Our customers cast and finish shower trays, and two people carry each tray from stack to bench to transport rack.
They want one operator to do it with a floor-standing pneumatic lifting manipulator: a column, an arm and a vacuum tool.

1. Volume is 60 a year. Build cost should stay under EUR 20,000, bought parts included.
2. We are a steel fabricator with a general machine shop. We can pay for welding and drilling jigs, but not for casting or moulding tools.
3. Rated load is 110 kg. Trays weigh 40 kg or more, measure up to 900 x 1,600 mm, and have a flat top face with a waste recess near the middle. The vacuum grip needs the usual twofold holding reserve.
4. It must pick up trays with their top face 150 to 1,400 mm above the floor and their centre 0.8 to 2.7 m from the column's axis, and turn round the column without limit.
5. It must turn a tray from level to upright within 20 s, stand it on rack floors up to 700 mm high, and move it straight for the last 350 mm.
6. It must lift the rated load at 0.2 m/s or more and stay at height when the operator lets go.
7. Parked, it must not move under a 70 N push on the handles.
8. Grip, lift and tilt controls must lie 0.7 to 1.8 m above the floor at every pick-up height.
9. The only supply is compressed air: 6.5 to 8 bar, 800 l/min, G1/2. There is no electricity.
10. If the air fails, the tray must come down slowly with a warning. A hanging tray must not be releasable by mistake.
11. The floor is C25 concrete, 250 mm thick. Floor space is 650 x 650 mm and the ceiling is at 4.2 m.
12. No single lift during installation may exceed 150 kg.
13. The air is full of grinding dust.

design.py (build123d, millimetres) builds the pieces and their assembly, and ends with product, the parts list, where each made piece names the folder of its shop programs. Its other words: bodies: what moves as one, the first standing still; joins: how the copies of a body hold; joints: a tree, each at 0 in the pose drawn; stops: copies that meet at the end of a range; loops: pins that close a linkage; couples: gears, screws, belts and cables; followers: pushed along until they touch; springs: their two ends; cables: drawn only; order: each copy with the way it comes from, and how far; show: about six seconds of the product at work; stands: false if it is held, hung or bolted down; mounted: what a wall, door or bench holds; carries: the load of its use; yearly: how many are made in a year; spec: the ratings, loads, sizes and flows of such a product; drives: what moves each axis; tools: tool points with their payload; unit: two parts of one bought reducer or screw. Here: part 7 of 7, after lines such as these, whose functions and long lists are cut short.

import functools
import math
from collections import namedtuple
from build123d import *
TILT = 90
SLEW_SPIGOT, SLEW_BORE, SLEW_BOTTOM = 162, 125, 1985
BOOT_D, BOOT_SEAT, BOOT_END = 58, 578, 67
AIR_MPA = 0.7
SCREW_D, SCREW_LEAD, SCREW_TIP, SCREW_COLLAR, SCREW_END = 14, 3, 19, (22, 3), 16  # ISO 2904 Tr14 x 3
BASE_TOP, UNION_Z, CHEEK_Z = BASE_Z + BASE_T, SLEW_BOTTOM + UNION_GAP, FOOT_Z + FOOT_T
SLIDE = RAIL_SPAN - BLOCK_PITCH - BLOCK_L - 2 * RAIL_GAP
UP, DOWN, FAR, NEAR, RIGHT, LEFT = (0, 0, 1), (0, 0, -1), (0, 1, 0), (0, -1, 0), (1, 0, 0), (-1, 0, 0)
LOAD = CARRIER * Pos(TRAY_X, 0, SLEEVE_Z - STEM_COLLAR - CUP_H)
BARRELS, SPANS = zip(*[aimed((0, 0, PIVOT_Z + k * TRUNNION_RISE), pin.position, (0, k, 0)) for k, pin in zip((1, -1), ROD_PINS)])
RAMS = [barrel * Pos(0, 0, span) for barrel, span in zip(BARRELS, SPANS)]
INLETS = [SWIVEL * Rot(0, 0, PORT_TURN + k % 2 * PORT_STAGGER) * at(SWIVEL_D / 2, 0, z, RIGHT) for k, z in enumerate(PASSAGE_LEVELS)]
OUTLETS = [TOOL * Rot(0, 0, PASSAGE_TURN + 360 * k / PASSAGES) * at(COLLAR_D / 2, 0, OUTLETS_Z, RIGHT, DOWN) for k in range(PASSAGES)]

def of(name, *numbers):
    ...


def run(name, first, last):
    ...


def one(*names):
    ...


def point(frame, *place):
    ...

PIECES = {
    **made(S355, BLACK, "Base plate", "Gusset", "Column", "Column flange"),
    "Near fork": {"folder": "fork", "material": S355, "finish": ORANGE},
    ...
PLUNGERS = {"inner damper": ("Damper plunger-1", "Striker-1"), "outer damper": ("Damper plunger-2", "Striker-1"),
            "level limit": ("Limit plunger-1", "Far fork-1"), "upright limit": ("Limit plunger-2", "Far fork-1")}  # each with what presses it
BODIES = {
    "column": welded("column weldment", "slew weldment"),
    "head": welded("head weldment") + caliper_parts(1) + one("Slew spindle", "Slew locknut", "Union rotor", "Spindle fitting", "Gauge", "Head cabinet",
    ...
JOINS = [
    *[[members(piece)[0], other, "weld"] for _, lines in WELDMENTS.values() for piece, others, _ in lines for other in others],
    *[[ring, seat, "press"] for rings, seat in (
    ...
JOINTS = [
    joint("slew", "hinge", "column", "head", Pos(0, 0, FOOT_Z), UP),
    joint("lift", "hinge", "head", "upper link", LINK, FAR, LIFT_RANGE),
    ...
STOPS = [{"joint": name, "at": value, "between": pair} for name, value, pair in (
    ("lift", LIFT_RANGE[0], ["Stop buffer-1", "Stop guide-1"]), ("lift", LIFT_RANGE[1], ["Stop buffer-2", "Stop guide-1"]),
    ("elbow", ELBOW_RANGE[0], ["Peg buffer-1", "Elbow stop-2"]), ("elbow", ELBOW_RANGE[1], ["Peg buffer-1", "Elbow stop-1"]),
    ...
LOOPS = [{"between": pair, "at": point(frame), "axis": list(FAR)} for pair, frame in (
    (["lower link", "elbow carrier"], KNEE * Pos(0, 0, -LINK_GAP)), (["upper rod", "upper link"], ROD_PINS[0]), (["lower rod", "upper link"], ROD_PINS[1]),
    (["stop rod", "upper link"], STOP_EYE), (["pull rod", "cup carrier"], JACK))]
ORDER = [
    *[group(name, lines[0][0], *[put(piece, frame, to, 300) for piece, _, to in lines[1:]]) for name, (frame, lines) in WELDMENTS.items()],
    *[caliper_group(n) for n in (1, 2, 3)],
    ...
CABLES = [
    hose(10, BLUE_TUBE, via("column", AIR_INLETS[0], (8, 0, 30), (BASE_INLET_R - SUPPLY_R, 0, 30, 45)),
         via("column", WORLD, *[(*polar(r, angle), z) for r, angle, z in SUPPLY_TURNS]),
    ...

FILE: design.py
product = {
    "name": "Pneumatic column manipulator with vacuum tray tool",
    "yearly": 60,
    "pieces": PIECES,
    "bodies": BODIES,
    "joins": JOINS,
    "joints": JOINTS,
    "stops": STOPS,
    "loops": LOOPS,
    "followers": [{"joint": name, "between": list(pair), "toward": 1} for name, pair in PLUNGERS.items()],
    "couples": [{"follows": "lead screw", "drive": "jack stroke", "ratio": 360 / SCREW_LEAD, "between": one("Lead screw", "Lead nut"), "unit": True}],
    "springs": [{"copy": f"{side.title()} bellows-1", "from": [f"{side} barrel", point(barrel, 0, 0, BOOT_SEAT)],
                 "to": [f"{side} rod", point(ram, 0, 0, -BOOT_END)]}
                for side, barrel, ram in zip(("upper", "lower"), BARRELS, RAMS)],
    "cables": CABLES,
    "order": ORDER,
    "drives": [
        # The lower cylinder pushes and the upper pulls. Rated at the load regulator's 0.65 MPa; the peak is at 0.8 MPa, the highest supply.
        # Both cylinders drive, though only the lower is named, and the brake is their two blocking valves
        {"joint": "lift", "by": ["Cylinder barrel-2", "Cylinder rod-2"], "rated": 4860, "peak": 5980, "speed": 12, "brake": True},
        {"joint": "tilt", "by": one("Tilt motor", "Tilt motor shaft"), "rated": 355, "peak": 510, "speed": 6, "brake": True}],
    "tools": [{"on": "Cup plate-1", "at": point(LOAD), "payload_kg": 110}],
    # The tray's centre lies beyond the outer cups, so its 1080 N pull on these and press on the inner ones.
    "carries": [{"on": of("Cup plate", 1, 2), "newtons": 1600}, {"on": of("Cup plate", 3, 4), "newtons": 520, "way": list(UP)}],
    "show": [{"move": {"lift": 22}, "seconds": 1.3}, {"move": {"slew": 35, "elbow": -55, "swivel": 40, "toggle": 50}, "seconds": 1.6},
             {"move": {"slide": SLIDE}, "seconds": 0.8}, {"move": {"tilt": TILT, "toggle": 0}, "seconds": 1.6}, {"move": {"lift": 5}, "seconds": 1.1}],
    "stands": False,
    "mounted": run("Anchor stud", 1, 4),
    "spec": {"grams": 470000,
             "loads": [{"in": barrel, "bar": 8} for barrel in of("Cylinder barrel", 1, 2)] + [{"joint": "tilt", "newton_metres": 320}],
             "flows": [{"of": "air", "bar": 10 * AIR_MPA, "in": [0, 0, SLEW_BOTTOM], "out": [0, 0, CHEEK_Z + 12], "bore": 7},
                       {"of": "air", "bar": 10 * AIR_MPA, "in": point(INLETS[0], 12, 0, 15), "out": point(OUTLETS[0], 12, 0, 15), "bore": 2}]},
}
